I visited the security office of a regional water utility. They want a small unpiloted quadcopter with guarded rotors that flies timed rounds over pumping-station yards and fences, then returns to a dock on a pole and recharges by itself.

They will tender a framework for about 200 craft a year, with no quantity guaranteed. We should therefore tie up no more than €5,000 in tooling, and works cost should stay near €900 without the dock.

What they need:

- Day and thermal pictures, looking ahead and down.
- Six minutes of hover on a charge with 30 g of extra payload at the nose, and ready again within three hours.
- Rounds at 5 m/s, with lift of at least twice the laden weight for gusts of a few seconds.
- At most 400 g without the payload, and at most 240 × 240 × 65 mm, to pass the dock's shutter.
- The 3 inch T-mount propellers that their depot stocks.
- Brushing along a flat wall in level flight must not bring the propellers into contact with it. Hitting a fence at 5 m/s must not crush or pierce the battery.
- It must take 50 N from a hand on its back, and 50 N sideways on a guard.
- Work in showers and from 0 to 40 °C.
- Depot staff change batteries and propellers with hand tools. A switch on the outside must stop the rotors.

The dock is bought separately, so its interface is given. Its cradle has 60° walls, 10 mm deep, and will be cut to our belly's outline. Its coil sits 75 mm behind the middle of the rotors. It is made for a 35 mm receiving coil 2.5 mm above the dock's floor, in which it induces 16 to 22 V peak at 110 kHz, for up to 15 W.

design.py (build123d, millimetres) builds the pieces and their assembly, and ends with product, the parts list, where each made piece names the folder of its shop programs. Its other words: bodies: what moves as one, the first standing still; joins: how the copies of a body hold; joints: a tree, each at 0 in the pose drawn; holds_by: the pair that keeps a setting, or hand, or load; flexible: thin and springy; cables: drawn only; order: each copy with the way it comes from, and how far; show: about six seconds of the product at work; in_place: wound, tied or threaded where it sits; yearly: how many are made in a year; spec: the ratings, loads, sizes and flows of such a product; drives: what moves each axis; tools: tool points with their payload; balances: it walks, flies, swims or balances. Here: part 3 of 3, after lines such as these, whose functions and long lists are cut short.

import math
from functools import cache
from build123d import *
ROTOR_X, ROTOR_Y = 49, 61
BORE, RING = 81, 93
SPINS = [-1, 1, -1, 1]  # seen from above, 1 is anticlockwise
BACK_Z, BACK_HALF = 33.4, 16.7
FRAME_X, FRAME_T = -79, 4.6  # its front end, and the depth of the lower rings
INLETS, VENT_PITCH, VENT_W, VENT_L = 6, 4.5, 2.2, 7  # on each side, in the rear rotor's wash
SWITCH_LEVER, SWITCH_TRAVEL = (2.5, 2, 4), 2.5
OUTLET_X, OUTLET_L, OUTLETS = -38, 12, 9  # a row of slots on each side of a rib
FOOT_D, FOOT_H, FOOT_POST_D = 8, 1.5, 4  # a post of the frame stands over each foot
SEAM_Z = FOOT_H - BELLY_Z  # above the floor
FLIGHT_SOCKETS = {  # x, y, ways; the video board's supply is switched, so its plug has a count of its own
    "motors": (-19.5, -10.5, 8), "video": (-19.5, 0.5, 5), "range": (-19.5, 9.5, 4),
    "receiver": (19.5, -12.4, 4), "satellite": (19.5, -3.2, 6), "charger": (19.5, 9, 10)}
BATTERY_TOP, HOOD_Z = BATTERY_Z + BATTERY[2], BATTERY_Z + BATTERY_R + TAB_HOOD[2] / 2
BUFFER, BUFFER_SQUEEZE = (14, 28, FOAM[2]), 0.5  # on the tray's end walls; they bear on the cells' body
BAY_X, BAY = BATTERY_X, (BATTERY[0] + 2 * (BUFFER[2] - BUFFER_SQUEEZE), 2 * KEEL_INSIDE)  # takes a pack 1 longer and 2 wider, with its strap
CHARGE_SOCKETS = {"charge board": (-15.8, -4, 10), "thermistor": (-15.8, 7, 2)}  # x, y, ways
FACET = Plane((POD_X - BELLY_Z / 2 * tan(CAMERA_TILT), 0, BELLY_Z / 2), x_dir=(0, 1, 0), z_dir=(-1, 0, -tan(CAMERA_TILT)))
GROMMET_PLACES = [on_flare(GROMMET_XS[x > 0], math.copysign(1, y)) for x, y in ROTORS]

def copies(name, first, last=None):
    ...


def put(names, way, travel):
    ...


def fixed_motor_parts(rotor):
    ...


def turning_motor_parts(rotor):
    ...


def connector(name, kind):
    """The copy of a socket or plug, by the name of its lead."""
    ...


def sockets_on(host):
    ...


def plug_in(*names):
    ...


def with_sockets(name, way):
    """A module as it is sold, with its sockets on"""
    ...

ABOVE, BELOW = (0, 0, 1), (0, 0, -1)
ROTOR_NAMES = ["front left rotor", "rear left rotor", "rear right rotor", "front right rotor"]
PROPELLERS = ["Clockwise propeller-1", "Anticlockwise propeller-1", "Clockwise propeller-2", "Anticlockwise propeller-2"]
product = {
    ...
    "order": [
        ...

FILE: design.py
        *[put([f"Grommet-{k + 1}"], place.z_axis.direction, 6) for k, place in enumerate(GROMMET_PLACES)],
        put(copies("Tail lamp", 1, 2), (-1, 0, 0), 8),
        put(["Main switch-1", "Switch lever-1"], (-1, 0, 0), 10),
        put(copies("Motor spider", 1, 4), ABOVE, 10),
        *[put(fixed_motor_parts(k) + turning_motor_parts(k), ABOVE, 20) for k in range(4)],
        put(copies("Motor screw", 1, 16), BELOW, 10),
        put(copies("Stack screw", 1, 4), BELOW, 40),
        {"group": "motor board", "steps": [  # with its pigtail soldered on
            {"put": ["Motor board-1"]},
            put(sockets_on("Motor board-1"), ABOVE, 10),
            put(["Capacitor-1"], BELOW, 10),
            put(copies("Stack damper", 1, 4), ABOVE, 10)]},
        put(["@motor board"], ABOVE, 40),  # the motors' wires are soldered in now, from above, while it lies open

        {"group": "flight board", "steps": [
            {"put": ["Flight board-1"]},
            put(sockets_on("Flight board-1"), ABOVE, 10),
            put(copies("Stack damper", 5, 8), ABOVE, 10)]},
        put(["@flight board"], ABOVE, 25),
        {"group": "video", "steps": [with_sockets("Video board", ABOVE), {"put": ["@video board"]}, put(copies("Stack damper", 9, 12), ABOVE, 10)]},
        put(["@video"], ABOVE, 15),
        put(copies("Stack nut", 1, 4), ABOVE, 10),
        {"group": "charge board", "steps": [
            {"put": ["Charge board-1"]},
            put([connector(name, "socket") for name in CHARGE_SOCKETS], ABOVE, 10),
            put(["Balance socket-1", "Coil socket-1", connector("tail", "socket")], BELOW, 10)]},
        put(["@charge board"], ABOVE, 15),
        put(copies("Board screw", 1, 4), ABOVE, 10),
        {"group": "tray", "steps": [  # the strap is threaded through its slots and stuck to its roof here
            {"put": ["Battery tray-1"]},
            put(copies("Tray insert", 1, 4) + ["Battery pad-1"], BELOW, 20),
            put(["Thermistor-1"], BELOW, 20),
            put(["Battery buffer-1"], (1, 0, 0), 10),
            put(["Battery buffer-2"], (-1, 0, 0), 10)]},
        put(["@tray"], ABOVE, 30),
        put(copies("Stop screw", 1, 2) + copies("Tray screw", 1, 2), BELOW, 20),
        # Every lead is plugged into the boards while they lie open; the free ends hang out of the nose, the keel and the tail
        plug_in(*FLIGHT_SOCKETS, *CHARGE_SOCKETS),
        plug_in("motor board", "Day input", "Thermal input"),
        plug_in("tail"),
        {"group": "shell", "steps": [  # it lies beside the frame
            {"put": ["Shell-1"]},
            with_sockets("Satellite receiver", BELOW),
            put(copies("Shell insert", 1, 14) + ["@satellite receiver", "Film antenna-1"], BELOW, 40),
            put(["Warning label-1"], ABOVE, 10),
            put(["Payload tape-1"], (-1, 0, 0), 10),
            plug_in("satellite receiver")]},
        put(["Antenna plug-1"], ABOVE, 6),
        put(["@shell"], ABOVE, 40),
        put(copies("Frame screw", 1, 12), BELOW, 20),
        {"group": "cameras", "steps": [
            {"put": ["Camera cradle-1"]},
            put(copies("Cradle insert", 1, 2), BELOW, 10),
            *[with_sockets(name, -FACET.z_dir) for name in ("Day camera", "Thermal camera")],
            put(["@day camera", "@thermal camera"], FACET.z_dir, 20),
            put(["Camera screw-1"], (0, -1, 0), 10),
            put(["Camera screw-2"], (0, 1, 0), 10)]},
        {"group": "pod", "steps": [  # it lies under the nose
            {"put": ["Camera pod-1"]},
            {"put": ["@cameras"], "path": [list(FACET.z_dir * -1.2), [0, 0, 30]]},
            put(copies("Cradle screw", 1, 2), BELOW, 10),
            plug_in("Day camera", "Thermal camera")]},
        put(["@pod"], BELOW, 30),
        put(copies("Pod screw", 1, 2), BELOW, 30),
        put(PROPELLERS, ABOVE, 30),  # before there is a battery
        put(copies("Propeller screw", 1, 8), ABOVE, 15),
        put(["Battery-1"], BELOW, 35),
        {"put": ["Battery strap-1"], "in_place": "wound"},  # it is closed now
        {"group": "XT30", "steps": [{"put": ["Battery socket-1"]}, put(["Battery plug-1"], (1, 0, 0), 10)]},  # in the hand, with the main switch off
        put(["@XT30"], BELOW, 15),
        put(["Balance plug-1"], BELOW, 15),  # after the XT30, so that no surge takes its way; in service it comes out first
        {"group": "hatch", "steps": [  # it lies beside the keel
            {"put": ["Hatch-1"]},
            put(copies("Hatch insert", 1, 2) + copies("Battery cushion", 1, 2), ABOVE, 10),
            put(["Charging coil-1", "Coil ferrite-1"], ABOVE, 10),
            with_sockets("Range sensor", ABOVE),
            put(["@range sensor"], ABOVE, 10),
            put(copies("Board screw", 5, 6), ABOVE, 10),
            put(copies("Foot", 1, 4), BELOW, 10),
            plug_in("range sensor")]},
        put(["Coil plug-1"], BELOW, 15),
        put(["@hatch"], BELOW, 25),
        put(copies("Hatch screw", 1, 4), BELOW, 15),
    ],
    "show": [
        {"move": {"main switch": SWITCH_TRAVEL}, "seconds": 0.3},
        {"light": True, "seconds": 0.4},
        {"move": {name: 360 * spin for name, spin in zip(ROTOR_NAMES, SPINS)}, "seconds": 1.5},
        {"move": {name: 3240 * spin for name, spin in zip(ROTOR_NAMES, SPINS)}, "seconds": 4, "steady": True},
    ],
    "spec": {
        "grams": 300,
        "size": [219, 216, 55],
        "volts": 14.8, "watts": 93, "run_hours": 0.1,  # in hover, without the payload
        "loads": [
            *[{"on": f"Motor base-{k + 1}", "newtons": 2.4, "way": ABOVE} for k in range(4)],  # full thrust
            {"on": "Shell-1", "newtons": 50, "way": BELOW, "at": [0, 0, SEAM_Z + BACK_Z]},  # a hand on its back, or a hard landing
            {"on": "Shell-1", "newtons": 50, "way": [0, 1, 0], "at": [-ROTOR_X, -ROTOR_Y - RING / 2, SEAM_Z + FRAME_T]},  # a knock on a ring
            {"on": "Hatch-1", "newtons": 20, "way": ABOVE, "at": [OUTLET_X - OUTLET_L / 2, VENT_PITCH / 2, FOOT_H]},  # a finger on the slots
            {"on": "Battery tray-1", "newtons": 115, "way": [-1, 0, 0], "at": [BAY_X - BAY[0] / 2, 0, SEAM_Z + BATTERY_TOP - BUFFER[0] / 2]},  # the battery in a collision at 5 m/s
        ],
    },
}
